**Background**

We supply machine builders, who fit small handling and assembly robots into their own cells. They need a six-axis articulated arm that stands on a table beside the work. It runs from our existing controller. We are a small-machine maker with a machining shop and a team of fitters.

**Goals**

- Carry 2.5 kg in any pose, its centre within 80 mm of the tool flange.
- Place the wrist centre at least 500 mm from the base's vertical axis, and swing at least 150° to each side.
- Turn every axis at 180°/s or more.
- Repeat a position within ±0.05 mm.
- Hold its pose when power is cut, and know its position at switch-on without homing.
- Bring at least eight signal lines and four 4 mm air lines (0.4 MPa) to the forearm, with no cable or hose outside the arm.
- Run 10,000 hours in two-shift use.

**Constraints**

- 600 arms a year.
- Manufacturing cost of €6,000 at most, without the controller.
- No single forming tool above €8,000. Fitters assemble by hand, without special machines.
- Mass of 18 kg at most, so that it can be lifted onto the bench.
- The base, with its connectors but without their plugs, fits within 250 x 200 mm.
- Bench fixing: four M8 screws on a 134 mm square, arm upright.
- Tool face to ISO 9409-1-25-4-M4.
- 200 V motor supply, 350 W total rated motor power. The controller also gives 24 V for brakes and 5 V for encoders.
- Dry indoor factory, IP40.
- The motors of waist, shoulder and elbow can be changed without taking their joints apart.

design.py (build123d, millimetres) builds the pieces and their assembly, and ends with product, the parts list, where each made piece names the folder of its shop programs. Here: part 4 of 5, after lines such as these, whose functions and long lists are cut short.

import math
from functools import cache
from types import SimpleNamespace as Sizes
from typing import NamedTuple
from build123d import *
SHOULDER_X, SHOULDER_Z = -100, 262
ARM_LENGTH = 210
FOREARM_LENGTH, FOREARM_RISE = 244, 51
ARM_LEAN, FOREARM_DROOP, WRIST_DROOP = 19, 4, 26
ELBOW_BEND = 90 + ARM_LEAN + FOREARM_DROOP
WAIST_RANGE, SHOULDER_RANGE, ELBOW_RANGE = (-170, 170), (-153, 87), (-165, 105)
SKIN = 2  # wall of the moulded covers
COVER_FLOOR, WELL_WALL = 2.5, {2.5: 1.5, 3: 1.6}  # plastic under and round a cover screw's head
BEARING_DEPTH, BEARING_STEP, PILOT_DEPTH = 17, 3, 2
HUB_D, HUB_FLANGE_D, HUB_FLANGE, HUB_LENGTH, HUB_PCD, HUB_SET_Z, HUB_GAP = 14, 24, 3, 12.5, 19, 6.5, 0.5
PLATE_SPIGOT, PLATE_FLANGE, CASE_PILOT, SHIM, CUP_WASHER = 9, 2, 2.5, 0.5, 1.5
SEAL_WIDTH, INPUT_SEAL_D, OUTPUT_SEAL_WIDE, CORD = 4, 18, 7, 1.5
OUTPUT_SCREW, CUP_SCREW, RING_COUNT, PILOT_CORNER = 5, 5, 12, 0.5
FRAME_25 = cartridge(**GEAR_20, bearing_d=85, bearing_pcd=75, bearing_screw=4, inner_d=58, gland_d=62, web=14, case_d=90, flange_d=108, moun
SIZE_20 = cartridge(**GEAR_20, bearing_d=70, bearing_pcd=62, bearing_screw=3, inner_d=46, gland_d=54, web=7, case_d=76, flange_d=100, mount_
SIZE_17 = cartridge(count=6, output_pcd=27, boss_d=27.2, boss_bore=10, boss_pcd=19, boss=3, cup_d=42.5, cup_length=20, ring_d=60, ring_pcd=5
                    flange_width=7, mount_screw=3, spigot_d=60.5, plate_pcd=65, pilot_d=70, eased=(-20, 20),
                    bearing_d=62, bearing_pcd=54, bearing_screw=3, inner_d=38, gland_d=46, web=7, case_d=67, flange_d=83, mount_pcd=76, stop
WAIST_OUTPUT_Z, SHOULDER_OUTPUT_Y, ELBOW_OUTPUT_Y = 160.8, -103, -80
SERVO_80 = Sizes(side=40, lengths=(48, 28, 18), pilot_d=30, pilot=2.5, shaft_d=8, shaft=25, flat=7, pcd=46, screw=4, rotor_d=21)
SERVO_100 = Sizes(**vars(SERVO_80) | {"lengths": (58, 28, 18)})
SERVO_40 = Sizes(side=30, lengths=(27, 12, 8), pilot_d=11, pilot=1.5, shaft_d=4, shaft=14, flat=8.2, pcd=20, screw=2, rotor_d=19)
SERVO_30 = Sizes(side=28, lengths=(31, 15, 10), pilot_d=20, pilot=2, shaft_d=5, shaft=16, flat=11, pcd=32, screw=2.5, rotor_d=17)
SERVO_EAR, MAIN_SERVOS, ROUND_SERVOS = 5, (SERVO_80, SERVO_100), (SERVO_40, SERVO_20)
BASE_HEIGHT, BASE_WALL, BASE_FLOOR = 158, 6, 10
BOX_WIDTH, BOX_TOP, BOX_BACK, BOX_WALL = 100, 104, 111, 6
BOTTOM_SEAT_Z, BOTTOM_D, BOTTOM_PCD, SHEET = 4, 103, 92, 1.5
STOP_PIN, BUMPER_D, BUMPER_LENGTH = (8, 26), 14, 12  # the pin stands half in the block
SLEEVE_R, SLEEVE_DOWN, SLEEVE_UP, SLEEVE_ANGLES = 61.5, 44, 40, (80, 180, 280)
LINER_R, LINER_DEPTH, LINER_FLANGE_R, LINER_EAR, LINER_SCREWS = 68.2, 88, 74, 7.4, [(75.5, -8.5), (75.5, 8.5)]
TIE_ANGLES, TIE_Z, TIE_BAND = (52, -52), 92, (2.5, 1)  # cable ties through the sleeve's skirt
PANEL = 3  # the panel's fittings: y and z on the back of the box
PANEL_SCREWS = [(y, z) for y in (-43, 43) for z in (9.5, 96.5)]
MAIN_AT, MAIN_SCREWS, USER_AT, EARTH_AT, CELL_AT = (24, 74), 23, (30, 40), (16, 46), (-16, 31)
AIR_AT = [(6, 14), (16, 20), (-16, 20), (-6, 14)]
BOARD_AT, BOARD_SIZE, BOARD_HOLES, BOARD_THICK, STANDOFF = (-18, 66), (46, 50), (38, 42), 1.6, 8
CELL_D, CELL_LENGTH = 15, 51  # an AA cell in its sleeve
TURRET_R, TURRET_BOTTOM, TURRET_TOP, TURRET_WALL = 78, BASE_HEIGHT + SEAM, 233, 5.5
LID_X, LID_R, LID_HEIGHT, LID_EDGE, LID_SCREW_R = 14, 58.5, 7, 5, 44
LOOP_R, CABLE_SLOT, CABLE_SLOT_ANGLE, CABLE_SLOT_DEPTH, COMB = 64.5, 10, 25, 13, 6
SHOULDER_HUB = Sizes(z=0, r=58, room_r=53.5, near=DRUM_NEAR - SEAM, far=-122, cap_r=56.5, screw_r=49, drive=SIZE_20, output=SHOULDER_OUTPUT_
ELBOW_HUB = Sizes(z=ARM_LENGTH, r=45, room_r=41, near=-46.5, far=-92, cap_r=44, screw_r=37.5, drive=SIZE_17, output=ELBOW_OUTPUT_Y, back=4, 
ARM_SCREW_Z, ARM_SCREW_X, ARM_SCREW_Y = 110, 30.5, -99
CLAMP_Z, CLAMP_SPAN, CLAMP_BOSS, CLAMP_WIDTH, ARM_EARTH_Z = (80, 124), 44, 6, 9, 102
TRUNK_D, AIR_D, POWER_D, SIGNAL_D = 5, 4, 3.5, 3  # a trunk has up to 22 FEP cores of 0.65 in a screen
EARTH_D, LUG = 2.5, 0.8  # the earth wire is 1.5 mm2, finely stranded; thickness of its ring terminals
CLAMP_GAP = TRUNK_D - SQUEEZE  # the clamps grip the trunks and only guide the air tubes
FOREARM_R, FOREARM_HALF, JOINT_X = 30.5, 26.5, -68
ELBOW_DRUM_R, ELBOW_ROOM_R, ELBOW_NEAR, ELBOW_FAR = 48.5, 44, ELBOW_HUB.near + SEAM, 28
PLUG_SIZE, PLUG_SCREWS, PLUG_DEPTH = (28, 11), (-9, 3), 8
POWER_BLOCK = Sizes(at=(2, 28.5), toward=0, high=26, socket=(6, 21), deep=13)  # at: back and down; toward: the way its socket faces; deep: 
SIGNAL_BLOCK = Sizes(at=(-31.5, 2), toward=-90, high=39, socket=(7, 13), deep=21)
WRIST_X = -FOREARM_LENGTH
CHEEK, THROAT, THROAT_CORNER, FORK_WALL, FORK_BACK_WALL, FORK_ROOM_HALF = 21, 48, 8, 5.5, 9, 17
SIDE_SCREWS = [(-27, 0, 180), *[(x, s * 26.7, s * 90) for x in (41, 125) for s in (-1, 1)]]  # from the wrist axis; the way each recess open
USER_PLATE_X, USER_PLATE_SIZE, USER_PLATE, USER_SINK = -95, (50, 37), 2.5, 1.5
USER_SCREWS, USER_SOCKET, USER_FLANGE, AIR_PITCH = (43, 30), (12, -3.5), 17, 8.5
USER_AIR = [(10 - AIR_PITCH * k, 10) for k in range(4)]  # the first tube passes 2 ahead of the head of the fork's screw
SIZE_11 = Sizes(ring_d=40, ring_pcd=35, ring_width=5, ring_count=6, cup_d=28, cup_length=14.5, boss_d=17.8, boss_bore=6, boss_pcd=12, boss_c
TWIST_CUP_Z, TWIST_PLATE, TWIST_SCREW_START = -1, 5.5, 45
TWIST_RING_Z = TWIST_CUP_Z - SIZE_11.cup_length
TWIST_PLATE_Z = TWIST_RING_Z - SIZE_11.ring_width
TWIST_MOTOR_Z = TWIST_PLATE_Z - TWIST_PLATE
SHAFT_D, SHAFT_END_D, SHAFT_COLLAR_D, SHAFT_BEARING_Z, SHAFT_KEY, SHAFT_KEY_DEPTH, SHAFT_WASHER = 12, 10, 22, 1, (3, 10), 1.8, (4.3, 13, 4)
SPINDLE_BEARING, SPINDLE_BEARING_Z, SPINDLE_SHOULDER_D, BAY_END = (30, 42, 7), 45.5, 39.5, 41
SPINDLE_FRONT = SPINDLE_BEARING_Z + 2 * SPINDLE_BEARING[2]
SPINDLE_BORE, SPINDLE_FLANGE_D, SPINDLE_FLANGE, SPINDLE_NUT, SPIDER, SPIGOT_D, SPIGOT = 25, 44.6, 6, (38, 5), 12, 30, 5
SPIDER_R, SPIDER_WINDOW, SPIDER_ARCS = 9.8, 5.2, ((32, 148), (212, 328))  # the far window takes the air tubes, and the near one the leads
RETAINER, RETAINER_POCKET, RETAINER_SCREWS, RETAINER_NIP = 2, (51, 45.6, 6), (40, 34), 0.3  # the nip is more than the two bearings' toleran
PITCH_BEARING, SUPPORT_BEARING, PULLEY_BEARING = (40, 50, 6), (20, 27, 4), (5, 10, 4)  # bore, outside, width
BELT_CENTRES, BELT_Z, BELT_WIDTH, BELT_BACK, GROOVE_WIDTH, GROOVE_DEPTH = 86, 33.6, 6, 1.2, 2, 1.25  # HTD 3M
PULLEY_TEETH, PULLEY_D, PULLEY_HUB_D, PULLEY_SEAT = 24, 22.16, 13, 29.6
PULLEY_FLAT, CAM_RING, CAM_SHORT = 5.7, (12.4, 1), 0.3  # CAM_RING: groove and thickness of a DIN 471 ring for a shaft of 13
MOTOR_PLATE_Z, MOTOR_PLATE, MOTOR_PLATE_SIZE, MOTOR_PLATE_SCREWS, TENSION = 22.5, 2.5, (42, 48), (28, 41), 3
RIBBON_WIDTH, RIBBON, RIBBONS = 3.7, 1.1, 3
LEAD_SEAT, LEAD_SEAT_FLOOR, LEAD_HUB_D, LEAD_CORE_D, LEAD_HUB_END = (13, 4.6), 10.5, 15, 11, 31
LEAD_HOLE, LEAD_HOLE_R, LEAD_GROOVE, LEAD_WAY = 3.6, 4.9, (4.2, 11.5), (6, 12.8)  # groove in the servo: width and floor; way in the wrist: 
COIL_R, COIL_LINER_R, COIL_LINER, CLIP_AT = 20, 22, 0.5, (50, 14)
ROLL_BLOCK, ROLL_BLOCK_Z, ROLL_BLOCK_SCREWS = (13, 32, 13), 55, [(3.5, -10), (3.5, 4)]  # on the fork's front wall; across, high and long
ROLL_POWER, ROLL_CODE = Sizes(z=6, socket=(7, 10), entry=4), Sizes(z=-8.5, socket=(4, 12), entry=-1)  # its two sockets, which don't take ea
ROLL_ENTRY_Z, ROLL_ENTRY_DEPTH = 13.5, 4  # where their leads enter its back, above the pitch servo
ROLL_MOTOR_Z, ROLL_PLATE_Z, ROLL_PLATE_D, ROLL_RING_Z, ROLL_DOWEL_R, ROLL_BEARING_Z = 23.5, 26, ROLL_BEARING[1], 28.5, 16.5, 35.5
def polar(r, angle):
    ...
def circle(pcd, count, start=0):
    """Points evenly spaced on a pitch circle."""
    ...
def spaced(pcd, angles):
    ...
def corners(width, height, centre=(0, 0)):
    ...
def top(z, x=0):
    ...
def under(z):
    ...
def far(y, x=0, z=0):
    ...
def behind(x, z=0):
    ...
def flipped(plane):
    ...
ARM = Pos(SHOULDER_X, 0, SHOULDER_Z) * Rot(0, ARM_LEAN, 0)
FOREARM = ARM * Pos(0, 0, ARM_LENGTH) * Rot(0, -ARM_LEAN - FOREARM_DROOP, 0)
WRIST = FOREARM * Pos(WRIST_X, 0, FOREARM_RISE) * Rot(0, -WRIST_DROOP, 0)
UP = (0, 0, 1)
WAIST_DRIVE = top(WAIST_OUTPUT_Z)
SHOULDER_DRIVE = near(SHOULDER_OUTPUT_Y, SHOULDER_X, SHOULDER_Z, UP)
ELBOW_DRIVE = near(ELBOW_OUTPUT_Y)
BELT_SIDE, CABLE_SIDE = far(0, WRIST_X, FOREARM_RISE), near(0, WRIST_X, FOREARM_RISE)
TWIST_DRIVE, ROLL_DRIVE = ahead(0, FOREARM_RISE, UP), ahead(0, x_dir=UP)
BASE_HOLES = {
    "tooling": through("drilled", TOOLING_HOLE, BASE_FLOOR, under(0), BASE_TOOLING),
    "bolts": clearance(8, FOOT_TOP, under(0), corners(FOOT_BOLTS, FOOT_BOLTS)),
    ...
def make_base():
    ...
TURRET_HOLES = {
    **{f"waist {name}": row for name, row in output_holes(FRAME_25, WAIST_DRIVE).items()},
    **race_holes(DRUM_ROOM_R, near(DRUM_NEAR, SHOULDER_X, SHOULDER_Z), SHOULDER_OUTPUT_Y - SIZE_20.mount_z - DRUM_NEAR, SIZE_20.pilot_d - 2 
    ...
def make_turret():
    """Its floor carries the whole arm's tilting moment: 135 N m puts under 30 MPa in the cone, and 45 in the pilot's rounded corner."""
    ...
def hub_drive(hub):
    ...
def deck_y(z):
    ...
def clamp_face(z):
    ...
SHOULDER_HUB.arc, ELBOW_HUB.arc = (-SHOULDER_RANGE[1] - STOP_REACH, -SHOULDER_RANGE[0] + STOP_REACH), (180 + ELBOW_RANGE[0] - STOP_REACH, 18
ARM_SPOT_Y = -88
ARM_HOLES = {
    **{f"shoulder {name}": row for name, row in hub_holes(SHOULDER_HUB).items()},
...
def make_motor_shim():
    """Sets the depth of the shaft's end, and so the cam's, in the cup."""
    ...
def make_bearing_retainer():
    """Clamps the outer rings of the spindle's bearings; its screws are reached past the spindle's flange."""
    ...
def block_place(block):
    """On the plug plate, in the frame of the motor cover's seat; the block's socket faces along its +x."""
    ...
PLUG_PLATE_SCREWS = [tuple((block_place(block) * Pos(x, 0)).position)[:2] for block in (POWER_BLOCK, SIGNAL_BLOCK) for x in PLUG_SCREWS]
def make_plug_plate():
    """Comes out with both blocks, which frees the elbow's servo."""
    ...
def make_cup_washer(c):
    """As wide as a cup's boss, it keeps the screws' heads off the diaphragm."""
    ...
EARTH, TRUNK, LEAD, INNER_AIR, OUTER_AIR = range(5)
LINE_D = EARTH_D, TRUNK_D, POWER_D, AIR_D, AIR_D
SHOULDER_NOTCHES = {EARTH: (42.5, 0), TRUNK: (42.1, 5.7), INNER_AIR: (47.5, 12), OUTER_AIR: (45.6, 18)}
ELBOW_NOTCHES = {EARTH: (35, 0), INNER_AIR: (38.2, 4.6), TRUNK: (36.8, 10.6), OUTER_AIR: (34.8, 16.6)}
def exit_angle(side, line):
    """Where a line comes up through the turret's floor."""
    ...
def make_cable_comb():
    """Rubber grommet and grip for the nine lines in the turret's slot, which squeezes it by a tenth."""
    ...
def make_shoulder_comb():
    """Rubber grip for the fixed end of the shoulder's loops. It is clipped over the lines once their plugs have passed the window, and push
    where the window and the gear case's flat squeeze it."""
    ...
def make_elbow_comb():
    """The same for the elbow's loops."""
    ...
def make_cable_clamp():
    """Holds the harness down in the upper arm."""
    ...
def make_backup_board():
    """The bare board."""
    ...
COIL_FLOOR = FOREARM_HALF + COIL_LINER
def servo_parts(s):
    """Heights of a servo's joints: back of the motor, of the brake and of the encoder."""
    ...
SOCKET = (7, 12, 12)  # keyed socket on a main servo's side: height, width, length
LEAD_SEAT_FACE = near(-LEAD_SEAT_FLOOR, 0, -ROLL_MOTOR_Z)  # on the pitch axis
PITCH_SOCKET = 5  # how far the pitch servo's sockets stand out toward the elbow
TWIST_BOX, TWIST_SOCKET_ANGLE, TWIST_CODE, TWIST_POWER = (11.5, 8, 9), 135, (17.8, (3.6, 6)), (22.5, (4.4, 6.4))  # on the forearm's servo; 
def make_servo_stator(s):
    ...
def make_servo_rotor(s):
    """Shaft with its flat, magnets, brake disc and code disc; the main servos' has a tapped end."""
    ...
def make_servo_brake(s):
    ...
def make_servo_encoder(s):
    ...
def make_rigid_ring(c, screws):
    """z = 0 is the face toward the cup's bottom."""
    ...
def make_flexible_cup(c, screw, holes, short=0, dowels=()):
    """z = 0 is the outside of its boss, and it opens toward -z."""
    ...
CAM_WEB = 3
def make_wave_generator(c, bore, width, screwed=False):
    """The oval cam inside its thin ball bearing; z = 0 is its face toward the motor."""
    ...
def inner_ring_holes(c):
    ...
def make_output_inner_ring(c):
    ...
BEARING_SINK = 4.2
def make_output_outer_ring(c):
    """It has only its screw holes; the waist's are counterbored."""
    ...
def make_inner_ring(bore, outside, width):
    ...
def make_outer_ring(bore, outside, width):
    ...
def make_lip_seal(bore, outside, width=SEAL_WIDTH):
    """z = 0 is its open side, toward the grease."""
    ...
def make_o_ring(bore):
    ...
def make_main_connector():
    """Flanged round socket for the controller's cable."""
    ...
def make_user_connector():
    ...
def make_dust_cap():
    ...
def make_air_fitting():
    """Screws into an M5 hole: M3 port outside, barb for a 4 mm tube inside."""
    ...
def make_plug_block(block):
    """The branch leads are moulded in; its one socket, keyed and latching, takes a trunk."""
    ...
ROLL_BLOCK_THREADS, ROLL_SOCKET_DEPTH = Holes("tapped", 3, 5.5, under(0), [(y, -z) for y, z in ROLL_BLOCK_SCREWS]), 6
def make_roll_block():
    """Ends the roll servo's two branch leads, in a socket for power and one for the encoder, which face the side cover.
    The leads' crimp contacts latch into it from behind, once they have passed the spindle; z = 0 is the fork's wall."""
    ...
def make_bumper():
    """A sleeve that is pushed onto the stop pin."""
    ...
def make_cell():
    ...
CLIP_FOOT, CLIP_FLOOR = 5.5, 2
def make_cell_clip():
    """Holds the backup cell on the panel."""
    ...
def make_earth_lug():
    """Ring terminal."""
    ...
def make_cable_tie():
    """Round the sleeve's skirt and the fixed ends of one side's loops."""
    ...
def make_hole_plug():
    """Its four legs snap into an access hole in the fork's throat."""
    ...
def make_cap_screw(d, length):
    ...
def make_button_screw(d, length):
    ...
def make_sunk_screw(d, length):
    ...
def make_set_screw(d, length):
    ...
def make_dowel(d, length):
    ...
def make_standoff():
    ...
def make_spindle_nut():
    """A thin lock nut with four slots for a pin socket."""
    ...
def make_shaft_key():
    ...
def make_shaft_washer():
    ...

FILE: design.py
def make_nut(flats, d, height, collar):
    with BuildPart() as nut:
        with BuildSketch():
            RegularPolygon(flats / 2, 6, major_radius=False)
        extrude(amount=height)
        Cylinder(flats / 2 - 0.2, height + collar, align=(Align.CENTER, Align.CENTER, Align.MIN))
        Hole(d / 2)
    return nut.part


# ================================================================ harness and air lines
BEND = 3.05  # bend radius, in diameters
# The rolling loops. A U moves half as far as its joint, and both its legs outlast the hard stops; its angle is given at mid-travel.
# The waist's nest: where its outer edge comes up through the shelf, its U, its top, and where the air tubes' slack turns back
WAIST_ENTRY, WAIST_LOOP, WAIST_LOOP_TOP, AIR_SLACK = 40, 169, 142.5, 87
# Shoulder and elbow: radius, heights of the low and the high leg in the cartridge, and the U
SHOULDER_LOOPS = {EARTH: (42.5, -39.1, -8.6, 131), TRUNK: (42.5, -43, -4.7, 137), INNER_AIR: (49, -38.8, -7.2, 132), OUTER_AIR: (49, -43, -3, 137)}
ELBOW_LOOPS = {EARTH: (35, -35.2, -10.8, 148), INNER_AIR: (38.5, -35.2, -10.8, 147), TRUNK: (38.3, -39.8, -6.2, 155), OUTER_AIR: (38.5, -44.4, -1.6, 163)}
ARM_LANES, LOOP_LEAVE = {EARTH: 0, TRUNK: 4, INNER_AIR: 10, OUTER_AIR: 15}, 38  # from the arm's middle; the angle at which a high leg leaves its hub
ELBOW_EXIT, BAY_X, SPINDLE_X = -21.5, -35, -78  # where the lines leave the elbow's comb, enter the spindle's lanes, and leave them
# The lines that go on to the fork, and where each lies in the spindle, in degrees from the top toward the far side
SPINDLE_LANES = {"air 1": 50, "air 2": 75, "air 3": 100, "air 4": 125, "user": -36, "roll encoder": -58, "roll power": -78, "pitch encoder": -98, "pitch power": -120, "earth": -142}
# The corners of each line in the elbow housing. In the bay they hang free in wide bows, which the forearm's roll winds round its shaft
WAYS = {
    "air 1": [(34.5, -14, -16.5), (26, 9, -8), (26, 9, 25), (-13, 10, 25), (-19, 19, 50)],
    "air 2": [(38, 4.5, -4.5), (30, 4.5, 25), (-15, 6, 24), (-23, 17.5, 44)],
    "air 3": [(38, 0.5, 4.5), (25, 0.5, 25), (-14, 1, 25.5), (-25.5, 12.5, 40)],
    "air 4": [(34.5, -8, 16.5), (16.5, -9, 27.5), (-9, -9, 25), (-22.5, -1, 38)],
    "earth": [(35, -13, 0), (24, -13, 12), (23, -13.5, 24), (-6, -14, 25), (-16, -10, 41)],
    "signal trunk": [(37, -4.5, 10.5), (18, -4, 25), (-10.5, -4.5, 23.5), (-31.5, 7, 23)],
    "power trunk": [(37, 0, -10.5), (33, 15, -28.5)],
    "user": [(-30, -8.5, 19), (-20.5, -17.5, 44.5), (-21.5, -15, 60.5)],
    "roll encoder": [(-34, -5.5, 23.5), (-26, -17, 39.5), (-23.5, -16.5, 56.5)],
    "pitch encoder": [(-34.5, -2, 23), (-24, -9.5, 34.5), (-26.5, -16, 44.5)],
    "roll power": [(-1, -14.5, -31), (-30, -14.5, -29), (-25, -18.5, 14), (-12.5, -15, 38.5), (-18, -12.5, 53.5)],
    "pitch power": [(-1, -14.5, -26), (-25, -14.5, -25), (-22.5, -14, 15), (-17, -13, 43.5)],
    "elbow power": [(-23.5, 20.5, -26), (-23, 20.5, 23.5)],
    "elbow encoder": [(-28.5, 24.5, 22), (-13, 62.5, 21)],
    "twist power": [(-23.5, 14, -26), (-23, 14.5, 31), (5.5, 20.5, 29.5), (29, 16, 35)],
    "twist encoder": [(-28.5, 16, 32), (-12, 19.5, 33), (28.5, 19.5, 38), (34.5, 12.5, 38.5)],
}
BIGHT_X, BIGHT_Z = 87, 24
TURRET_RUN_Z = 200
# The board's sockets: controller, waist encoder, arm trunk, shoulder encoder, cell and user lines
BOARD_SOCKETS = {"J1": (-9, -6), "J2": (9, 3), "J3": (0, -15), "J4": (-9, 3), "J5": (0, 19), "J6": (9, -6)}
PANEL_INSIDE, PANEL_OUTSIDE = behind(BOX_BACK), behind(BOX_BACK + PANEL)
BOARD = flipped(PANEL_OUTSIDE).location * Pos(BOARD_AT[0], -BOARD_AT[1], STANDOFF)
SAME = Location()


def way(frame, local=UP):
    """A direction of a frame, as the product stands."""
    return tuple(round(v, 6) for v in (frame * Pos(*local)).position - frame.position)


def bends(points, radius, step=40):
    """Points and headings along a polygon whose corners are rounded."""
    points = [Vector(p) for p in points]
    out = [(points[0], (points[1] - points[0]).normalized())]

    def straight(to, heading):
        start = out[-1][0]
        count = math.ceil(((to - start).dot(heading) - 0.05) / step)
        out.extend((start + (to - start) * (k / count), heading) for k in range(1, count + 1))

    for before, corner, after in zip(points, points[1:], points[2:]):
        a, b = (corner - before).normalized(), (after - corner).normalized()
        turn = math.acos(max(-1, min(1, a.dot(b))))
        straight(corner - a * radius * math.tan(turn / 2), a)
        if turn > 0.02:
            inward, start, count = (b - a * a.dot(b)).normalized(), out[-1][0], math.ceil(turn / 0.8)
            for t in (turn * k / count for k in range(1, count + 1)):
                out.append((start + (a * math.sin(t) + inward * (1 - math.cos(t))) * radius, a * math.cos(t) + inward * math.sin(t)))
    straight(points[-1], (points[-1] - points[-2]).normalized())
    return out


def laid(body, frame, d, *points):
    """A run of cable through points of a frame, fast to one body."""
    return [(body, (frame * Pos(p)).position, way(frame, tuple(heading))) for p, heading in bends(points, BEND * d)]


def looped(first, second, frame, r, d, *points, c=None):
    """A rolling loop on a cylinder about the frame's z, through (angle, z) points; at its U it passes from the first body to the second.

    Beside the flange of a cartridge c, it lies on that flange's flats."""
    flat = bends([(r * math.radians(a), 0, z) for a, z in points], BEND * d, r / 2)
    turn = max(range(len(flat)), key=lambda k: abs(flat[k][0].X - flat[0][0].X) + abs(flat[k][0].X - flat[-1][0].X))
    out = []
    for k, (p, heading) in enumerate(flat):
        a = math.degrees(p.X / r)
        x, y = polar(r, a)
        if c and c.case_back - d < p.Z < c.flange_front + d / 4:
            x = max(x, min((distance + d / 2 - y * math.sin(math.radians(angle))) / math.cos(math.radians(angle)) for angle, distance in c.flats))
        out.append((first if k <= turn else second, (frame * Pos(x, y, p.Z)).position, way(frame, (*polar(heading.X, a + 90), heading.Z))))
    return out


def cable(d, finish, *runs):
    points = []
    for body, p, heading in (point for run in runs for point in run):
        if not points or (p - Vector(points[-1][1])).length > min(1.5, d / 2):
            points.append([body, [round(v, 2) for v in p], [round(v, 3) for v in heading]])
    return {"d": d, "finish": finish, "through": points}


def socket(name):
    return (BOARD * Pos(*BOARD_SOCKETS[name], BOARD_THICK)).position


def on_panel(at, depth):
    return Vector(BOX_BACK + PANEL - depth, *at)


def main_pin(y, z):
    return on_panel((MAIN_AT[0] + y, MAIN_AT[1] + z), 12)


def bight(start, d, y, z=BIGHT_Z):
    """The hanging slack behind the panel, which lets that come 70 out for its plugs and the cell."""
    x = BIGHT_X - d * (d == TRUNK_D)
    return start, (x, start.Y, start.Z), (x, y, z)


def through_waist(d, start, side, line, rise_x):
    """From the connector box round the sleeve, up through the turret's floor and on to its neck. Its fixed leg lies on the shelf, or on the next line outward.

    The earth wire is broken at the turret's earth screw."""
    inset = sum(other + 0.1 for other in LINE_D[line + 1:]) + LINE_D[line] / 2
    entry, turn, back = (side * (a - math.degrees(inset / LOOP_R)) for a in (WAIST_ENTRY, WAIST_LOOP, AIR_SLACK))
    shelf, leave, stiff = BASE_HEIGHT - LINER_DEPTH + SKIN, exit_angle(side, line), max(d, AIR_D)
    low, high, knee, foot, (ux, uy) = shelf + inset, WAIST_LOOP_TOP - inset, shelf + AIR_D / 2 - BEND * AIR_D, polar(LOOP_R, entry), polar(LOOP_R, leave)
    if line == EARTH:  # its slack is an arch at the box's side
        slack = laid("base", SAME, d, start, start + Vector(-3, 6, 6), (92, 40, 58), (92, 40, 86), (72, 38, 86), (72, 38, 40), (*foot, 40), (*foot, knee))
    elif line < INNER_AIR:
        slack = laid("base", SAME, d, *bight(start, d, side * (2 if line == TRUNK else 12)), (*foot, BIGHT_Z), (*foot, knee))
    else:  # the air tubes have their slack in an S round the tower
        floor, crest, join = BASE_FLOOR + inset, 2 * knee - low, polar(LOOP_R, side * 45)
        slack = (laid("base", SAME, d, start, (2 * join[0] - abs(start.Y), start.Y, (start.Z + floor) / 2), (*join, floor))
                 + looped("base", "base", SAME, LOOP_R, d, (side * 45, floor), (back, floor), (back, crest), (entry, crest), (entry, knee)))
    loop = slack + looped("base", "turret", SAME, LOOP_R, stiff, (entry, knee), (entry, low), (turn, low), (turn, high), (leave, high), (leave, TURRET_BOTTOM))
    neck = (rise_x, uy, TURRET_RUN_Z), (rise_x, uy, SHOULDER_Z)
    if line != EARTH:
        return loop, laid("turret", SAME, d, (ux, uy, TURRET_BOTTOM), (ux, uy, TURRET_RUN_Z), *neck), uy
    end, on_from = barrel(turret_lug(0)), barrel(turret_lug(1))
    return (loop + laid("turret", SAME, d, (ux, uy, TURRET_BOTTOM), (ux, uy, end.Z + 6), (50, uy, end.Z + 6), (42, end.Y, end.Z), end),
            laid("turret", SAME, d, on_from, (on_from.X, uy, on_from.Z), (on_from.X, uy, TURRET_RUN_Z), *neck), uy)


def through_arm(start, side, line):
    """From the base into the turret, and from there through shoulder and elbow into the elbow housing; no leg lies on a seam."""
    d, lane = LINE_D[line], -side * ARM_LANES[line]
    (r1, low1, high1, turn1), (r2, low2, high2, turn2) = SHOULDER_LOOPS[line], ELBOW_LOOPS[line]
    notch1, notch2 = (side * math.degrees(math.asin(notches[line][1] / r)) for notches, r in ((SHOULDER_NOTCHES, r1), (ELBOW_NOTCHES, r2)))
    turn1, turn2 = side * turn1 - (ARM_LEAN + sum(SHOULDER_RANGE) / 2) / 2, -side * turn2 - ELBOW_BEND / 2
    waist, neck, y = through_waist(d, start, side, line, SHOULDER_X + r1)
    shoulder = looped("turret", "arm", SHOULDER_DRIVE.location, r1, max(d, AIR_D), (-90, SHOULDER_OUTPUT_Y - y), (notch1, SHOULDER_OUTPUT_Y - y), (notch1, low1), (turn1, low1), (turn1, high1),
                      (side * LOOP_LEAVE - ARM_LEAN, high1))
    (z1, x1), (z2, x2) = polar(r1, LOOP_LEAVE), polar(r2, LOOP_LEAVE)
    slope, y1, y2 = math.tan(math.radians(LOOP_LEAVE)), SHOULDER_OUTPUT_Y - high1, ELBOW_OUTPUT_Y - high2
    sill = ARM_LENGTH - z2 - (x2 - abs(lane)) * slope
    clamps = [(lane, clamp_face(z).origin.Y + CLAMP_GAP / 2, z + shift) for z, shift in zip(CLAMP_Z, (-8, 8))]
    channel = laid("arm", ARM, d, (-side * x1, y1, z1), (lane, y1, z1 + (x1 - abs(lane)) * slope), clamps[0], (*clamps[0][:2], CLAMP_Z[0] + 8), (*clamps[1][:2], CLAMP_Z[1] - 8), clamps[1],
                   (lane, min(y2, deck_y(sill) - d / 2), sill), (-side * x2, y2, ARM_LENGTH - z2))
    elbow = looped("arm", "elbow housing", FOREARM * ELBOW_DRIVE.location, r2, d, (-ELBOW_BEND - side * LOOP_LEAVE, high2), (turn2, high2), (turn2, low2), (-notch2, low2),
                   (-notch2, ELBOW_OUTPUT_Y - ELBOW_EXIT), c=SIZE_17)
    return waist, neck + shoulder + channel + elbow, (FOREARM.inverse() * Pos(elbow[-1][1])).position


def plug(block, along, across, deep):
    """A point of a plug block: along its socket's way, across it, and counted from the plate."""
    return (far(ELBOW_FAR).location * block_place(block) * Pos(along, across, -deep)).position


def in_housing(name, d, start, end):
    return laid("elbow housing", FOREARM, d, start, *WAYS[name], end)


def spindle_lane(name, x):
    z, y = polar(SPIDER_R, SPINDLE_LANES[name])
    return Vector(x, y, FOREARM_RISE + z)

def through_spindle(name, d, start, *beyond):
    """Through the bay and the spindle into the fork. At the end of the roll a line lies half a turn round the shaft, and draws about 10 from its bend in the drum."""
    run = bends([start, *WAYS[name], spindle_lane(name, BAY_X), *beyond], BEND * d)
    return [("elbow housing" if p.X > BAY_X - 6 else "forearm", (FOREARM * Pos(p)).position, way(FOREARM, tuple(heading))) for p, heading in run]


def trunk(name, block, side, start, finish):
    *runs, p = through_arm(start, side, TRUNK)
    return cable(TRUNK_D, finish, *runs, in_housing(name, TRUNK_D, p, plug(block, PLUG_SIZE[0] / 2 - PLUG_DEPTH, 0, block.deep)))


def air_line(k):
    *runs, p = through_arm(on_panel(AIR_AT[k], 9), (1, 1, -1, -1)[k], (OUTER_AIR, INNER_AIR, INNER_AIR, OUTER_AIR)[k])
    name, barb = f"air {k + 1}", USER_FACE.from_local_coords((*USER_AIR[k], USER_PLATE - 9))
    return cable(AIR_D, "blue plastic", *runs, through_spindle(name, AIR_D, p, spindle_lane(name, barb.X), barb))


def fork_lug(k):
    """Ring terminal k on the fork's earth screw: the earth wire's, and on it the wrist's."""
    return FORK_HOLES["earth"].places(k * LUG, (-90, -25)[k])[0]


def turret_lug(k):
    """The same in the turret: the wire from the base's, and the arm's."""
    return TURRET_HOLES["earth"].places(k * LUG, (-90, 0)[k])[0]


def panel_lug(k):
    """The same on the panel's stud: the main connector's, and the earth wire's."""
    return PANEL_INSIDE.location * Pos(*EARTH_AT, -(k + 1) * LUG) * Rot(0, 0, -45 * k)


def barrel(place, lift=1.3):
    """Where a wire enters a ring terminal."""
    return (place * Pos(0, 8, lift)).position


def earth_wire():
    """From the panel's stud to the turret, and from there to the fork, 1.7 m and 0.02 ohm in all, with a branch crimped on for the upper arm."""
    waist, run, p = through_arm(barrel(panel_lug(1), -0.5), 1, EARTH)
    end = barrel(fork_lug(0))
    arm, lane = barrel(ARM_HOLES["earth"].places()[0]), clamp_face(CLAMP_Z[0]).origin.Y + CLAMP_GAP / 2
    return [cable(EARTH_D, "green plastic", waist),
            cable(EARTH_D, "green plastic", run, through_spindle("earth", EARTH_D, p, spindle_lane("earth", SPINDLE_X), (-112, -12, 42), (-134, end.Y, end.Z + 3), (-150, end.Y, end.Z), end)),
            cable(EARTH_D, "green plastic", laid("arm", ARM, EARTH_D, (0, lane - 1, CLAMP_Z[0] + 6), (0, lane - 5, CLAMP_Z[0] + 18), (-4, lane - 2, ARM_EARTH_Z + 17), (arm.X, arm.Y, ARM_EARTH_Z + 19), arm))]


def shoulder_lead(d, start, side, y, z, finish):
    """A lead of the shoulder servo: through the waist, over the motor and down into its socket."""
    *runs, lane = through_waist(d, start, side, LEAD, SHOULDER_X + 33)
    x, over = SHOULDER_X - z, SHOULDER_Z + (31 if side > 0 else 26)
    return cable(d, finish, *runs, laid("turret", SAME, d, (SHOULDER_X + 33, lane, SHOULDER_Z), (SHOULDER_X + 33, lane, over), (x, y, over), (x, y, SHOULDER_Z + SOCKET[1] / 2)))


def servo_sockets(s, c):
    """Heights of a main servo's power and encoder sockets in its cartridge, and how far they lie from the axis."""
    motor, brake, _ = servo_parts(s)
    face = c.plate_back - SHIM
    return (face + motor + SOCKET[2] / 2, s.side / 2 + SOCKET[0] / 2), (face + brake - 8, s.side / 2 + 1)


def ribbon(k, finish):
    """One of the roll servo's ribbons, counted from the inside of the coil, from its plug or ring terminal to the servo.

    The coil is 150 long; it goes from 1.25 turns, open, to 2.25, wound tight, and the pitch takes it from 1.4 to 2.1."""
    out, z, x = (k - 1) * RIBBON, COIL_FLOOR + RIBBON_WIDTH / 2 + 0.3, THROAT + FORK_WALL + ROLL_BLOCK[2] / 2
    if k == 1:
        lug_end = CABLE_SIDE.to_local_coords(barrel(fork_lug(1), LUG + 0.5))
        start = [lug_end, (x, 4, z)]
    else:
        y = ROLL_BLOCK_Z - FOREARM_RISE + (ROLL_CODE if k else ROLL_POWER).z
        start = [(x + out, y, ROLL_BLOCK[0] / 2 - ROLL_SOCKET_DEPTH), (x + out, y, z)]
    run = laid("forearm", A5_NEAR, RIBBON, *start, (x + out, COIL_R + out, z), (CLIP_AT[0], COIL_R + out, z), (0, COIL_R + out, z))
    steps, core, sweep, hole = 13, 8.5, 540 + WRIST_DROOP, LEAD_HOLE_R + out
    for n in range(1, steps):
        r, angle = COIL_R + out + (core - COIL_R) * n / steps, 90 + sweep * n / steps
        run.append(("forearm" if n < steps / 2 else "wrist", (A5_NEAR * Pos(*polar(r, angle), z)).position, way(A5_NEAR * Rot(0, 0, angle + 95), (1, 0, 0))))
    return cable(RIBBON, finish, run, laid("wrist", A5_NEAR * Rot(0, 0, WRIST_DROOP), RIBBON, (0, -core - out, z), (hole, -core - out, z), (hole, 0, z), (hole, 0, LEAD_GROOVE[1])))


def cell_lead(pole, finish):
    start, pin = Vector(BOX_BACK - CLIP_FOOT - CELL_D / 2, CELL_AT[0] + pole * CELL_LENGTH / 2, CELL_AT[1]), socket("J5") + Vector(0, pole, 0)
    return cable(1, finish, laid("base", SAME, 1, start, start + Vector(-5, pole * 0.5, 0), (93, start.Y, pin.Z - 2), (93, pin.Y, pin.Z), pin))


def harness():
    (power_z, power_r), (code_z, code_r) = servo_sockets(SERVO_80, FRAME_25)
    (shoulder_power, _), (shoulder_code, _) = servo_sockets(SERVO_100, SIZE_20)
    (elbow_power, _), (elbow_code, _) = servo_sockets(SERVO_80, SIZE_17)
    mouth, end, pitch_x = SOCKET[1] / 2, PLUG_SIZE[0] / 2, WRIST_X + BELT_CENTRES + SERVO_30.side / 2 + 1
    pitch_power, pitch_code = MOTOR_PLATE_Z + servo_parts(SERVO_30)[0] + 6, MOTOR_PLATE_Z + servo_parts(SERVO_30)[1] - 5
    twist_power, twist_code = (TWIST_DRIVE.from_local_coords((*polar(r, TWIST_SOCKET_ANGLE), TWIST_MOTOR_Z + servo_parts(SERVO_40)[0] + TWIST_BOX[2] - PITCH_SOCKET)) for r, _ in (TWIST_POWER, TWIST_CODE))
    user_end = USER_FACE.from_local_coords((*USER_SOCKET, USER_PLATE - 9))

    def jumper(d, finish, a, b, x):
        return cable(d, finish, laid("base", SAME, d, a, (x, a.Y, a.Z), (x, b.Y, b.Z), b))

    def branch(name, d, finish, start, socket_floor):
        return cable(d, finish, in_housing(name, d, start, socket_floor))

    def forward(name, d, finish, start, *points):
        return cable(d, finish, through_spindle(name, d, start, spindle_lane(name, SPINDLE_X - 12), *points))

    def to_roll_block(name, finish, start, y):
        """Through the fork, and over the pitch servo."""
        over, block = ROLL_BLOCK_Z + ROLL_ENTRY_Z, WRIST_X + THROAT + FORK_WALL + ROLL_BLOCK[2] - ROLL_ENTRY_DEPTH
        return forward(name, SIGNAL_D, finish, start, (-118, y, spindle_lane(name, 0).Z + 2), (-136, y, over), (block, y, over))

    def to_waist(d, finish, start, y, z, r):
        """Down to the floor, up again for slack, and through the tower's window."""
        z, sag, crest, x = z + WAIST_OUTPUT_Z, BIGHT_Z - 6, 67, BIGHT_X - 2 * BEND * POWER_D - 3
        return cable(d, finish, laid("base", SAME, d, *bight(start, d, y, sag), (x, y, sag), (x, y, crest), (36, 7 + y / 3, crest), *[(36, 12, z)] * (z < 40), (18, r, z), (mouth, r, z)))

    return [
        jumper(TRUNK_D, "grey plastic", main_pin(-5, 5), socket("J1"), 75),  # encoder data and 5 V, main connector to board
        jumper(AIR_D, "grey plastic", on_panel(USER_AT, 9), socket("J6"), 76),  # user lines, connector to board
        jumper(EARTH_D, "green plastic", main_pin(5, -8), barrel(panel_lug(0), 0), 90),
        *earth_wire(),
        cell_lead(-1, "red plastic"),
        cell_lead(1, "black plastic"),
        to_waist(POWER_D, "black plastic", main_pin(-5, -7), 7, power_z, power_r),
        to_waist(SIGNAL_D, "grey plastic", socket("J2"), -7, code_z, code_r),
        shoulder_lead(POWER_D, main_pin(7, -2), 1, SHOULDER_OUTPUT_Y - shoulder_power, power_r, "black plastic"),
        shoulder_lead(SIGNAL_D, socket("J4"), -1, SHOULDER_OUTPUT_Y - shoulder_code, code_r, "grey plastic"),
        trunk("power trunk", POWER_BLOCK, 1, main_pin(2, 6), "black plastic"),
        trunk("signal trunk", SIGNAL_BLOCK, -1, socket("J3"), "grey plastic"),
        *[air_line(k) for k in range(4)],
        branch("elbow power", POWER_D, "black plastic", plug(POWER_BLOCK, -end, -2.5, 7.5), (-mouth, ELBOW_OUTPUT_Y - elbow_power, power_r)),
        branch("elbow encoder", SIGNAL_D, "grey plastic", plug(SIGNAL_BLOCK, end, 2.5, 3.5), (-mouth, ELBOW_OUTPUT_Y - elbow_code, code_r)),
        branch("twist power", POWER_D, "black plastic", plug(POWER_BLOCK, -end, -2.5, 14), twist_power),
        branch("twist encoder", SIGNAL_D, "grey plastic", plug(SIGNAL_BLOCK, end, 3, 12), twist_code),
        forward("pitch power", POWER_D, "black plastic", plug(POWER_BLOCK, -3, -2.5, POWER_BLOCK.high), (-126, pitch_power, FOREARM_RISE), (pitch_x, pitch_power, FOREARM_RISE)),
        forward("pitch encoder", SIGNAL_D, "grey plastic", plug(SIGNAL_BLOCK, end, -3, 30), (-114, -11, FOREARM_RISE), (-130, pitch_code, FOREARM_RISE), (pitch_x - 2, pitch_code, FOREARM_RISE)),
        to_roll_block("roll power", "black plastic", plug(POWER_BLOCK, -3, 2.5, POWER_BLOCK.high), ROLL_POWER.entry),
        to_roll_block("roll encoder", "grey plastic", plug(SIGNAL_BLOCK, end, -2.5, 33.5), ROLL_CODE.entry),
        ribbon(0, "black plastic"),
        ribbon(1, "green plastic"),
        ribbon(2, "grey plastic"),
        cable(AIR_D, "grey plastic", through_spindle("user", AIR_D, plug(SIGNAL_BLOCK, end, 1.5, 36.5), spindle_lane("user", user_end.X), user_end)),
    ]


# ================================================================ assembly
A1, A2, A3, A4 = WAIST_DRIVE.location, SHOULDER_DRIVE.location, FOREARM * ELBOW_DRIVE.location, FOREARM * TWIST_DRIVE.location
A5, A5_NEAR, A5_WRIST, A6 = FOREARM * BELT_SIDE.location, FOREARM * CABLE_SIDE.location, WRIST * far(0).location, WRIST * ROLL_DRIVE.location
PITCH_MOTOR, USER = A5 * Pos(BELT_CENTRES, 0, 0), FOREARM * USER_FACE.location
WAIST = Sizes(name="Waist", c=FRAME_25, servo="Servo 80", size="20", frame="25", fixed=("base", A1), output=("turret", A1), rotor=("waist rotor", A1))
SHOULDER = Sizes(name="Shoulder", c=SIZE_20, servo="Servo 100", size="20", frame="20", fixed=("turret", A2), output=("arm", ARM * hub_drive(SHOULDER_HUB).location), rotor=("shoulder rotor", A2))
ELBOW = Sizes(name="Elbow", c=SIZE_17, servo="Servo 80", size="17", frame="17", fixed=("elbow housing", A3), output=("arm", ARM * hub_drive(ELBOW_HUB).location), rotor=("elbow rotor", A3))
BIG, SMALL, STOPPED, MAIN = [WAIST, SHOULDER], [ELBOW], [SHOULDER, ELBOW], [WAIST, SHOULDER, ELBOW]
FLIP = Rot(180, 0, 0)
COPIES = []  # piece, copy, body and tag of everything that is fitted


def on(body, frame, places=(SAME,), tag=None):
    """Places on one body; the tag tells sets of one piece apart."""
    return [(body, tag, frame * p) for p in places]


def each(drives, side, places):
    """The same places in several cartridges, on their fixed, output or rotor side."""
    return [spot for v in drives for spot in on(*getattr(v, side), places(v.c), v.name)]


def at(points, z, turn=SAME):
    return [Pos(*p, z) * turn for p in points]


def fit(piece, shape, spots):
    COPIES.extend((piece, f"{piece}-{k}", body, tag) for k, (body, tag, _) in enumerate(spots, 1))
    return [place * shape for _, _, place in spots]


def named(*pieces, tag=None):
    return [copy for piece in pieces for name, copy, _, own in COPIES if name == piece and tag in (None, own)]


def motor_face(c):
    return [Pos(0, 0, c.plate_back - SHIM)]


def cam_face(c):
    return [Pos(0, 0, c.ring_back)]


def ring_face(c):
    return [Pos(0, 0, c.ring_front)]


def cup_face(c):
    return [Pos(0, 0, -BEARING_DEPTH)]


def seal_place(c):
    return [Pos(0, 0, -BEARING_STEP - SEAL_WIDTH)]


def gland_place(c):
    return [Pos(0, 0, -BEARING_DEPTH - 0.4 * CORD)]


def washer_place(c):
    return [Pos(0, 0, -BEARING_DEPTH - c.boss - CUP_WASHER)]


def comb_place(c):
    return [Pos(0, 0, c.mount_z - COMB)]


def centre(c):
    return [SAME]


def main_cup(c):
    return make_flexible_cup(c, CUP_SCREW, circle(c.boss_pcd, c.count))


def output_seal(c):
    return make_lip_seal(c.inner_d, c.inner_d + OUTPUT_SEAL_WIDE)


if __name__ == "__main__":
    plug_plate, twist_servo, twist_cam = FOREARM * far(ELBOW_FAR).location, A4 * Pos(0, 0, TWIST_MOTOR_Z), A4 * Pos(0, 0, TWIST_PLATE_Z + CAM_SHORT)
    spindle_bearings, shaft_bearing = [Pos(0, 0, SPINDLE_BEARING_Z + k * SPINDLE_BEARING[2]) for k in (0, 1)], A4 * Pos(0, 0, SHAFT_BEARING_Z)
    clamps = [ARM * clamp_face(z).location for z in CLAMP_Z]
    far_side, near_side, side_screws = A5 * Pos(0, 0, FOREARM_HALF), A5_NEAR * Pos(0, 0, FOREARM_HALF), at([p[:2] for p in SIDE_SCREWS], COVER_FLOOR)
    pitch_servo, roll_servo = [Pos(0, 0, MOTOR_PLATE_Z)], [Pos(0, 0, ROLL_MOTOR_Z)]
    roll_cam = A6 * Pos(0, 0, ROLL_RING_Z + CAM_SHORT)
    lead_hub, stop = A6 * roll_servo[0] * LEAD_SEAT_FACE.offset(-LEAD_SEAT_FLOOR).location, BASE_HOLES["stop"].face.location
    stop_pin = stop * STOP_BLOCK_HOLES["pin"].face.location
    liner, pitch_ring_screws = under(BASE_HEIGHT).location, CARRIER_HOLES["ring"].at
    pulley_bearings = [Pos(0, 0, PULLEY_SEAT + k * PULLEY_BEARING[2]) for k in (0, 1)]
    panel, outside = PANEL_INSIDE.location, PANEL_OUTSIDE.location
    user_sockets = on("base", outside, at([USER_AT], 0), "base") + on("forearm", USER, at([USER_SOCKET], USER_PLATE), "forearm")
    cover_screws = [*on("turret", SAME, TURRET_HOLES["lid"].places(COVER_FLOOR), "lid"), *on("turret", SAME, TURRET_HOLES["cover"].places(COVER_FLOOR), "shoulder motor"),
                    *on("arm", ARM, ARM_HOLES["shoulder cap"].places(COVER_FLOOR), "shoulder cap"), *on("arm", ARM, ARM_HOLES["elbow cap"].places(COVER_FLOOR), "elbow cap"),
                    *on("elbow housing", FOREARM, ELBOW_HOLES["cover"].places(COVER_FLOOR), "elbow motor"), *on("elbow housing", FOREARM, ELBOW_HOLES["rear"].places(COVER_FLOOR), "rear")]

    assembly = Compound(children=[
        *fit("Base", make_base(), on("base", SAME)),  # Base
        *fit("Turret", make_turret(), on("turret", SAME)),  # Turret
        *fit("Upper arm", make_upper_arm(), on("arm", ARM)),  # Upper arm
        *fit("Elbow housing", make_elbow_housing(), on("elbow housing", FOREARM)),  # Elbow housing
        *fit("Forearm fork", make_forearm_fork(), on("forearm", FOREARM)),  # Forearm fork
        *fit("Wrist body", make_wrist_body(), on("wrist", WRIST)),  # Wrist body

        *fit("Turret lid", make_turret_lid(), on("turret", top(TURRET_TOP, LID_X).location)),  # Turret lid
        *fit("Shoulder motor cover", make_shoulder_motor_cover(), on("turret", TURRET_HOLES["cover"].face.location)),  # Shoulder motor cover
        *fit("Shoulder cap", make_shoulder_cap(), on("arm", ARM * ARM_HOLES["shoulder cap"].face.location)),  # Shoulder cap
        *fit("Arm cover", make_arm_cover(), on("arm", ARM)),  # Arm cover
        *fit("Elbow cap", make_elbow_cap(), on("arm", ARM * ARM_HOLES["elbow cap"].face.location)),  # Elbow cap
        *fit("Elbow motor cover", make_elbow_motor_cover(), on("elbow housing", FOREARM * ELBOW_HOLES["cover"].face.location)),  # Elbow motor cover
        *fit("Elbow rear cover", make_elbow_rear_cover(), on("elbow housing", FOREARM * ELBOW_HOLES["rear"].face.location)),  # Elbow rear cover
        *fit("Elbow top cover", make_elbow_top_cover(), on("elbow housing", FOREARM * ELBOW_HOLES["top"].face.location)),  # Elbow top cover
        *fit("Top cover screw", make_cap_screw(2.5, 6), on("elbow housing", FOREARM, ELBOW_HOLES["top"].places(COVER_FLOOR))),  # Top cover screw
        *fit("Side cover", make_side_cover(), on("forearm", near_side)),  # Side cover
        *fit("Belt cover", make_belt_cover(), on("forearm", far_side)),  # Belt cover
        *fit("Cover screw", make_cap_screw(3, 8), cover_screws),  # Cover screw
        *fit("Arm cover screw", make_button_screw(3, 16), on("arm", ARM, ARM_HOLES["cover"].places(ARM_SPOT_Y - ARM_SCREW_Y))),  # Arm cover screw
        *fit("Side cover screw", make_cap_screw(2.5, 6), on("forearm", far_side, side_screws[1:], "far") + on("forearm", near_side, side_screws, "near")),  # Side cover screw

        *fit("Gear case 25", make_gear_case(FRAME_25), each([WAIST], "fixed", centre)),  # Gear case 25
        *fit("Gear case 20", make_gear_case(SIZE_20), each([SHOULDER], "fixed", centre)),  # Gear case 20
        *fit("Gear case 17", make_gear_case(SIZE_17), each(SMALL, "fixed", centre)),  # Gear case 17
        *fit("Motor plate 20", make_motor_plate(SIZE_20), each(BIG, "fixed", centre)),  # Motor plate 20
        *fit("Motor plate 17", make_motor_plate(SIZE_17), each(SMALL, "fixed", centre)),  # Motor plate 17
        *fit("Bearing outer ring 25", make_output_outer_ring(FRAME_25), each([WAIST], "fixed", centre)),  # Bearing outer ring 25
        *fit("Bearing inner ring 25", make_output_inner_ring(FRAME_25), each([WAIST], "output", centre)),  # Bearing inner ring 25
        *fit("Bearing outer ring 20", make_output_outer_ring(SIZE_20), each([SHOULDER], "fixed", centre)),  # Bearing outer ring 20
        *fit("Bearing inner ring 20", make_output_inner_ring(SIZE_20), each([SHOULDER], "output", centre)),  # Bearing inner ring 20
        *fit("Bearing outer ring 17", make_output_outer_ring(SIZE_17), each(SMALL, "fixed", centre)),  # Bearing outer ring 17
        *fit("Bearing inner ring 17", make_output_inner_ring(SIZE_17), each(SMALL, "output", centre)),  # Bearing inner ring 17
        *fit("Output seal 25", output_seal(FRAME_25), each([WAIST], "fixed", seal_place)),  # Output seal 25
        *fit("Output seal 20", output_seal(SIZE_20), each([SHOULDER], "fixed", seal_place)),  # Output seal 20
        *fit("Output seal 17", output_seal(SIZE_17), each(SMALL, "fixed", seal_place)),  # Output seal 17
        *fit("Input seal", make_lip_seal(SERVO_80.shaft_d, INPUT_SEAL_D), each(MAIN, "fixed", lambda c: [Pos(0, 0, c.plate_front) * FLIP])),  # Input seal
        *fit("Bearing O-ring 25", make_o_ring(FRAME_25.gland_d), each([WAIST], "fixed", gland_place)),  # Bearing O-ring 25
        *fit("Bearing O-ring 20", make_o_ring(SIZE_20.gland_d), each([SHOULDER], "fixed", gland_place)),  # Bearing O-ring 20
        *fit("Bearing O-ring 17", make_o_ring(SIZE_17.gland_d), each(SMALL, "fixed", gland_place)),  # Bearing O-ring 17
        *fit("Plate O-ring 20", make_o_ring(69), each(BIG, "fixed", lambda c: [Pos(0, 0, c.plate_front - 1.9)])),  # Plate O-ring 20
        *fit("Plate O-ring 17", make_o_ring(58), each(SMALL, "fixed", lambda c: [Pos(0, 0, c.plate_front - 1.9)])),  # Plate O-ring 17
        *fit("Waist rigid ring", make_rigid_ring(SIZE_20, ring_screws(SIZE_20)), each([WAIST], "fixed", ring_face)),  # Waist rigid ring
        *fit("Waist flexspline", main_cup(SIZE_20), each([WAIST], "output", cup_face)),  # Waist flexspline
        *fit("Waist wave generator", make_wave_generator(SIZE_20, HUB_D, SIZE_20.ring_width, True), each([WAIST], "rotor", cam_face)),  # Waist wave generator
        *fit("Shoulder rigid ring", make_rigid_ring(SIZE_20, ring_screws(SIZE_20)), each([SHOULDER], "fixed", ring_face)),  # Shoulder rigid ring
        *fit("Shoulder flexspline", main_cup(SIZE_20), each([SHOULDER], "output", cup_face)),  # Shoulder flexspline
        *fit("Shoulder wave generator", make_wave_generator(SIZE_20, HUB_D, SIZE_20.ring_width, True), each([SHOULDER], "rotor", cam_face)),  # Shoulder wave generator
        *fit("Elbow rigid ring", make_rigid_ring(SIZE_17, ring_screws(SIZE_17)), each(SMALL, "fixed", ring_face)),  # Elbow rigid ring
        *fit("Elbow flexspline", main_cup(SIZE_17), each(SMALL, "output", cup_face)),  # Elbow flexspline
        *fit("Elbow wave generator", make_wave_generator(SIZE_17, HUB_D, SIZE_17.ring_width, True), each(SMALL, "rotor", cam_face)),  # Elbow wave generator
        *fit("Cam hub", make_cam_hub(), each(MAIN, "rotor", cam_face)),  # Cam hub
        *fit("Motor shim", make_motor_shim(), each(MAIN, "fixed", motor_face)),  # Motor shim
        *fit("Servo 80 stator", make_servo_stator(SERVO_80), each([WAIST, ELBOW], "fixed", motor_face)),  # Servo 80 stator
        *fit("Servo 80 rotor", make_servo_rotor(SERVO_80), each([WAIST, ELBOW], "rotor", motor_face)),  # Servo 80 rotor
        *fit("Servo 80 brake", make_servo_brake(SERVO_80), each([WAIST, ELBOW], "fixed", motor_face)),  # Servo 80 brake
        *fit("Servo 80 encoder", make_servo_encoder(SERVO_80), each([WAIST, ELBOW], "fixed", motor_face)),  # Servo 80 encoder
        *fit("Servo 100 stator", make_servo_stator(SERVO_100), each([SHOULDER], "fixed", motor_face)),  # Servo 100 stator
        *fit("Servo 100 rotor", make_servo_rotor(SERVO_100), each([SHOULDER], "rotor", motor_face)),  # Servo 100 rotor
        *fit("Servo 100 brake", make_servo_brake(SERVO_100), each([SHOULDER], "fixed", motor_face)),  # Servo 100 brake
        *fit("Servo 100 encoder", make_servo_encoder(SERVO_100), each([SHOULDER], "fixed", motor_face)),  # Servo 100 encoder
        *fit("Waist bearing screw", make_cap_screw(4, 20), each([WAIST], "fixed", lambda c: at(bearing_screws(c), -BEARING_STEP - BEARING_SINK))),  # Waist bearing screw
        *fit("Stop ring 20", make_stop_ring(SIZE_20), each([SHOULDER], "fixed", centre)),  # Stop ring 20
        *fit("Stop ring 17", make_stop_ring(SIZE_17), each(SMALL, "fixed", centre)),  # Stop ring 17
        *fit("Bearing screw", make_sunk_screw(3, 25), each(STOPPED, "fixed", lambda c: stop_ring_holes(c)["heads"].places())),  # Bearing screw
        *fit("Cup washer 20", make_cup_washer(SIZE_20), each(BIG, "output", washer_place)),  # Cup washer 20
        *fit("Cup washer 17", make_cup_washer(SIZE_17), each(SMALL, "output", washer_place)),  # Cup washer 17
        *fit("Cup screw", make_cap_screw(5, 10), each(MAIN, "output", lambda c: inner_ring_holes(c)["cup"].places(c.boss + CUP_WASHER))),  # Cup screw
        *fit("Ring screw 20", make_cap_screw(3, 14), each(BIG, "fixed", lambda c: gear_case_holes(c)["ring"].places(c.ring_width))),  # Ring screw 20
        *fit("Ring screw 17", make_cap_screw(3, 12), each(SMALL, "fixed", lambda c: gear_case_holes(c)["ring"].places(c.ring_width))),  # Ring screw 17
        *fit("Motor screw", make_cap_screw(4, 10), each(MAIN, "fixed", lambda c: motor_plate_holes(c)["motor"].places(SHIM + SERVO_EAR))),  # Motor screw
        *fit("Cam screw", make_cap_screw(2.5, 6), each(MAIN, "rotor", lambda c: at(circle(HUB_PCD, 3, 60), c.ring_back + CAM_WEB))),  # Cam screw
        *fit("Hub set screw", make_set_screw(3, 3), each(MAIN, "rotor", lambda c: [cam_face(c)[0] * CAM_HUB_HOLES["set screw"].places(-0.5)[0]])),  # Hub set screw
        *fit("Hub end screw", make_cap_screw(3, 8), each(MAIN, "rotor", lambda c: at([(0, 0)], c.ring_back + HUB_LENGTH))),  # Hub end screw
        *fit("Plate screw", make_cap_screw(2.5, 8), each(MAIN, "fixed", lambda c: motor_plate_holes(c)["case"].places())),  # Plate screw
        *fit("Case dowel", make_dowel(3, 10), each(MAIN, "fixed", lambda c: gear_case_holes(c)["dowel"].places(-5))),  # Case dowel
        *fit("Mounting screw 20", make_cap_screw(4, 12), each(BIG, "fixed", lambda c: gear_case_holes(c)["heads"].places(-gear_case_holes(c)["heads"].depth))),  # Mounting screw 20
        *fit("Mounting screw 17", make_cap_screw(3, 10), each(SMALL, "fixed", lambda c: gear_case_holes(c)["heads"].places(-gear_case_holes(c)["heads"].depth))),  # Mounting screw 17

        *fit("Waist output screw", make_cap_screw(5, 20), each([WAIST], "output", lambda c: inner_ring_holes(c)["link"].places(c.web))),  # Waist output screw
        *fit("Output screw", make_cap_screw(5, 12), each(STOPPED, "output", lambda c: inner_ring_holes(c)["link"].places(c.web))),  # Output screw
        *fit("Dowel", make_dowel(3, 10), each(MAIN, "output", lambda c: inner_ring_holes(c)["dowel"].places(-5)) + on("forearm", FOREARM, FORK_HOLES["dowel"].places(-5), "fork")),  # Dowel
        *fit("Stop buffer", make_stop_buffer(), on("arm", ARM, ARM_HOLES["shoulder buffers"].places() + ARM_HOLES["elbow buffers"].places())),  # Stop buffer

        *fit("Waist liner", make_waist_liner(), on("base", liner)),  # Waist liner
        *fit("Waist sleeve", make_waist_sleeve(), on("base", A1 * Pos(0, 0, FRAME_25.flange_front))),  # Waist sleeve
        *fit("Cable tie", make_cable_tie(), on("base", SAME, [Rot(0, 0, a) for a in TIE_ANGLES])),  # Cable tie
        *fit("Cable comb", make_cable_comb(), on("turret", Pos(0, 0, TURRET_BOTTOM + 0.5))),  # Cable comb
        *fit("Shoulder comb", make_shoulder_comb(), each([SHOULDER], "fixed", comb_place)),  # Shoulder comb
        *fit("Elbow comb", make_elbow_comb(), each([ELBOW], "fixed", comb_place)),  # Elbow comb
        *fit("Bottom plate", make_bottom_plate(), on("base", under(BOTTOM_SEAT_Z).location)),  # Bottom plate
        *fit("Stop block", make_stop_block(), on("base", stop)),  # Stop block
        *fit("Stop block screw", make_cap_screw(6, 16), on("base", stop, STOP_BLOCK_HOLES["screws"].places())),  # Stop block screw
        *fit("Stop block dowel", make_dowel(6, 22), on("base", stop, STOP_BLOCK_HOLES["dowels"].places(-22))),  # Stop block dowel
        *fit("Waist stop pin", make_dowel(*STOP_PIN), on("base", stop_pin * Pos(0, 0, -STOP_PIN[1] / 2))),  # Waist stop pin
        *fit("Bumper", make_bumper(), on("base", stop_pin)),  # Bumper
        *fit("Port plug", make_set_screw(6, 5), on("turret", SAME, TURRET_HOLES["ports"].places(-0.5))),  # Port plug
        *fit("Cable clamp", make_cable_clamp(), on("arm", SAME, clamps)),  # Cable clamp
        *fit("Connector panel", make_connector_panel(), on("base", panel)),  # Connector panel
        *fit("Main connector", make_main_connector(), on("base", outside * Pos(*MAIN_AT))),  # Main connector
        *fit("Standoff", make_standoff(), on("base", outside, at(corners(*BOARD_HOLES, BOARD_AT), 0, FLIP))),  # Standoff
        *fit("Backup board", make_backup_board(), on("base", BOARD)),  # Backup board
        *fit("Cell clip", make_cell_clip(), on("base", panel * Pos(*CELL_AT))),  # Cell clip
        *fit("Backup cell", make_cell(), on("base", panel * Pos(*CELL_AT, -CLIP_FOOT - CELL_D / 2))),  # Backup cell
        *fit("Earth lug", make_earth_lug(), [*on("base", SAME, [panel_lug(0), panel_lug(1)], "panel"), *on("turret", SAME, [turret_lug(0), turret_lug(1)], "turret"), *on("arm", ARM, ARM_HOLES["earth"].places(), "arm"),
                                             *on("forearm", FOREARM, [fork_lug(0), fork_lug(1)], "fork")]),  # Earth lug
        *fit("Earth stud", make_dowel(4, 12), on("base", outside, at([EARTH_AT], 0, FLIP))),  # Earth stud
        *fit("Earth nut", make_nut(7, 4, 3.2, 1.8), on("base", panel, at([EARTH_AT], -2 * LUG, FLIP))),  # Earth nut
        *fit("Earth screw", make_button_screw(4, 6), [*on("turret", SAME, TURRET_HOLES["earth"].places(2 * LUG), "turret"), *on("arm", ARM, ARM_HOLES["earth"].places(LUG), "arm"),
                                                      *on("forearm", FOREARM, FORK_HOLES["earth"].places(2 * LUG), "fork")]),  # Earth screw
        *fit("Short button screw", make_button_screw(3, 5), on("base", panel, at([CELL_AT], -CLIP_FLOOR, FLIP))),  # Short button screw
        *fit("Button screw", make_button_screw(3, 6), [*on("base", SAME, BASE_HOLES["bottom"].places(SHEET), "bottom"), *on("base", BOARD, at(corners(*BOARD_HOLES), BOARD_THICK), "board"),
                                                       *on("base", A1, at(spaced(FRAME_25.mount_pcd, SLEEVE_ANGLES), FRAME_25.flange_front + SKIN), "sleeve"),
                                                       *on("base", outside, at(corners(MAIN_SCREWS, MAIN_SCREWS, MAIN_AT), 2.5), "main"),
                                                       *[spot for clamp in clamps for spot in on("arm", clamp, at(spaced(CLAMP_SPAN, (0, 180)), SHEET), "clamp")],
                                                       *on("elbow housing", plug_plate, at(PLUG_PLATE_SCREWS, SHEET), "plugs"), *on("elbow housing", FOREARM, ELBOW_HOLES["plug plate"].places(SHEET), "plug plate")]),  # Button screw
        *fit("Long button screw", make_button_screw(3, 8), on("base", outside, at(PANEL_SCREWS, 0), "panel")),  # Long button screw
        *fit("Plug plate", make_plug_plate(), on("elbow housing", plug_plate)),  # Plug plate
        *fit("Power block", make_plug_block(POWER_BLOCK), on("elbow housing", plug_plate * block_place(POWER_BLOCK))),  # Power block
        *fit("Signal block", make_plug_block(SIGNAL_BLOCK), on("elbow housing", plug_plate * block_place(SIGNAL_BLOCK))),  # Signal block
        *fit("Roll block", make_roll_block(), on("forearm", FOREARM * behind(WRIST_X + THROAT + FORK_WALL, ROLL_BLOCK_Z).location)),  # Roll block
        *fit("Roll block screw", make_button_screw(3, 10), on("forearm", FOREARM, FORK_HOLES["roll block"].places())),  # Roll block screw
        *fit("User plate", make_user_plate(), on("forearm", USER)),  # User plate
        *fit("User plate screw", make_button_screw(2.5, 6), on("forearm", USER, at(corners(*USER_SCREWS), USER_PLATE))),  # User plate screw
        *fit("User connector", make_user_connector(), user_sockets),  # User connector
        *fit("Dust cap", make_dust_cap(), user_sockets),  # Dust cap
        *fit("Air fitting", make_air_fitting(), on("base", outside, at(AIR_AT, 0), "base") + on("forearm", USER, at(USER_AIR, USER_PLATE), "forearm")),  # Air fitting
        *fit("Fork screw", make_cap_screw(4, 14), on("forearm", A4, SPINDLE_HOLES["fork"].places(FORK_BACK_WALL))),  # Fork screw
        *fit("Hole plug", make_hole_plug(), on("forearm", FOREARM, FORK_HOLES["access"].places())),  # Hole plug

        *fit("Forearm spindle", make_forearm_spindle(), on("forearm", A4)),  # Forearm spindle
        *fit("Spindle bearing inner ring", make_inner_ring(*SPINDLE_BEARING), [spot for k, p in enumerate(spindle_bearings) for spot in on("forearm", A4 * p, tag=k)]),  # Spindle bearing inner ring
        *fit("Spindle bearing outer ring", make_outer_ring(*SPINDLE_BEARING), [spot for k, p in enumerate(spindle_bearings) for spot in on("elbow housing", A4 * p, tag=k)]),  # Spindle bearing outer ring
        *fit("Spindle nut", make_spindle_nut(), on("forearm", A4 * Pos(0, 0, SPINDLE_BEARING_Z - SPINDLE_NUT[1]))),  # Spindle nut
        *fit("Bearing retainer", make_bearing_retainer(), on("elbow housing", A4 * Pos(0, 0, SPINDLE_FRONT))),  # Bearing retainer
        *fit("Retainer screw", make_cap_screw(3, 8), on("elbow housing", A4, at(corners(*RETAINER_SCREWS), SPINDLE_FRONT + RETAINER))),  # Retainer screw
        *fit("Forearm shaft", make_forearm_shaft(), on("forearm", A4)),  # Forearm shaft
        *fit("Shaft key", make_shaft_key(), on("forearm", A4 * KEY_SEAT.location)),  # Shaft key
        *fit("Shaft washer", make_shaft_washer(), on("forearm", A4 * Pos(0, 0, SPINDLE_END))),  # Shaft washer
        *fit("Shaft screw", make_cap_screw(4, 10), on("forearm", A4 * Pos(0, 0, SPINDLE_END + SHAFT_WASHER[2]))),  # Shaft screw
        *fit("Shaft bearing inner ring", make_inner_ring(*SUPPORT_BEARING), on("forearm", shaft_bearing)),  # Shaft bearing inner ring
        *fit("Shaft bearing outer ring", make_outer_ring(*SUPPORT_BEARING), on("elbow housing", shaft_bearing)),  # Shaft bearing outer ring
        *fit("Forearm gear case", make_forearm_gear_case(), on("elbow housing", A4)),  # Forearm gear case
        *fit("Forearm rigid ring", make_rigid_ring(SIZE_11, TWIST_SCREWS), on("elbow housing", A4 * Pos(0, 0, TWIST_RING_Z))),  # Forearm rigid ring
        *fit("Forearm flexspline", make_flexible_cup(SIZE_11, 3, SHAFT_HOLES["cup"].at, CAM_SHORT), on("forearm", A4 * Pos(0, 0, TWIST_CUP_Z))),  # Forearm flexspline
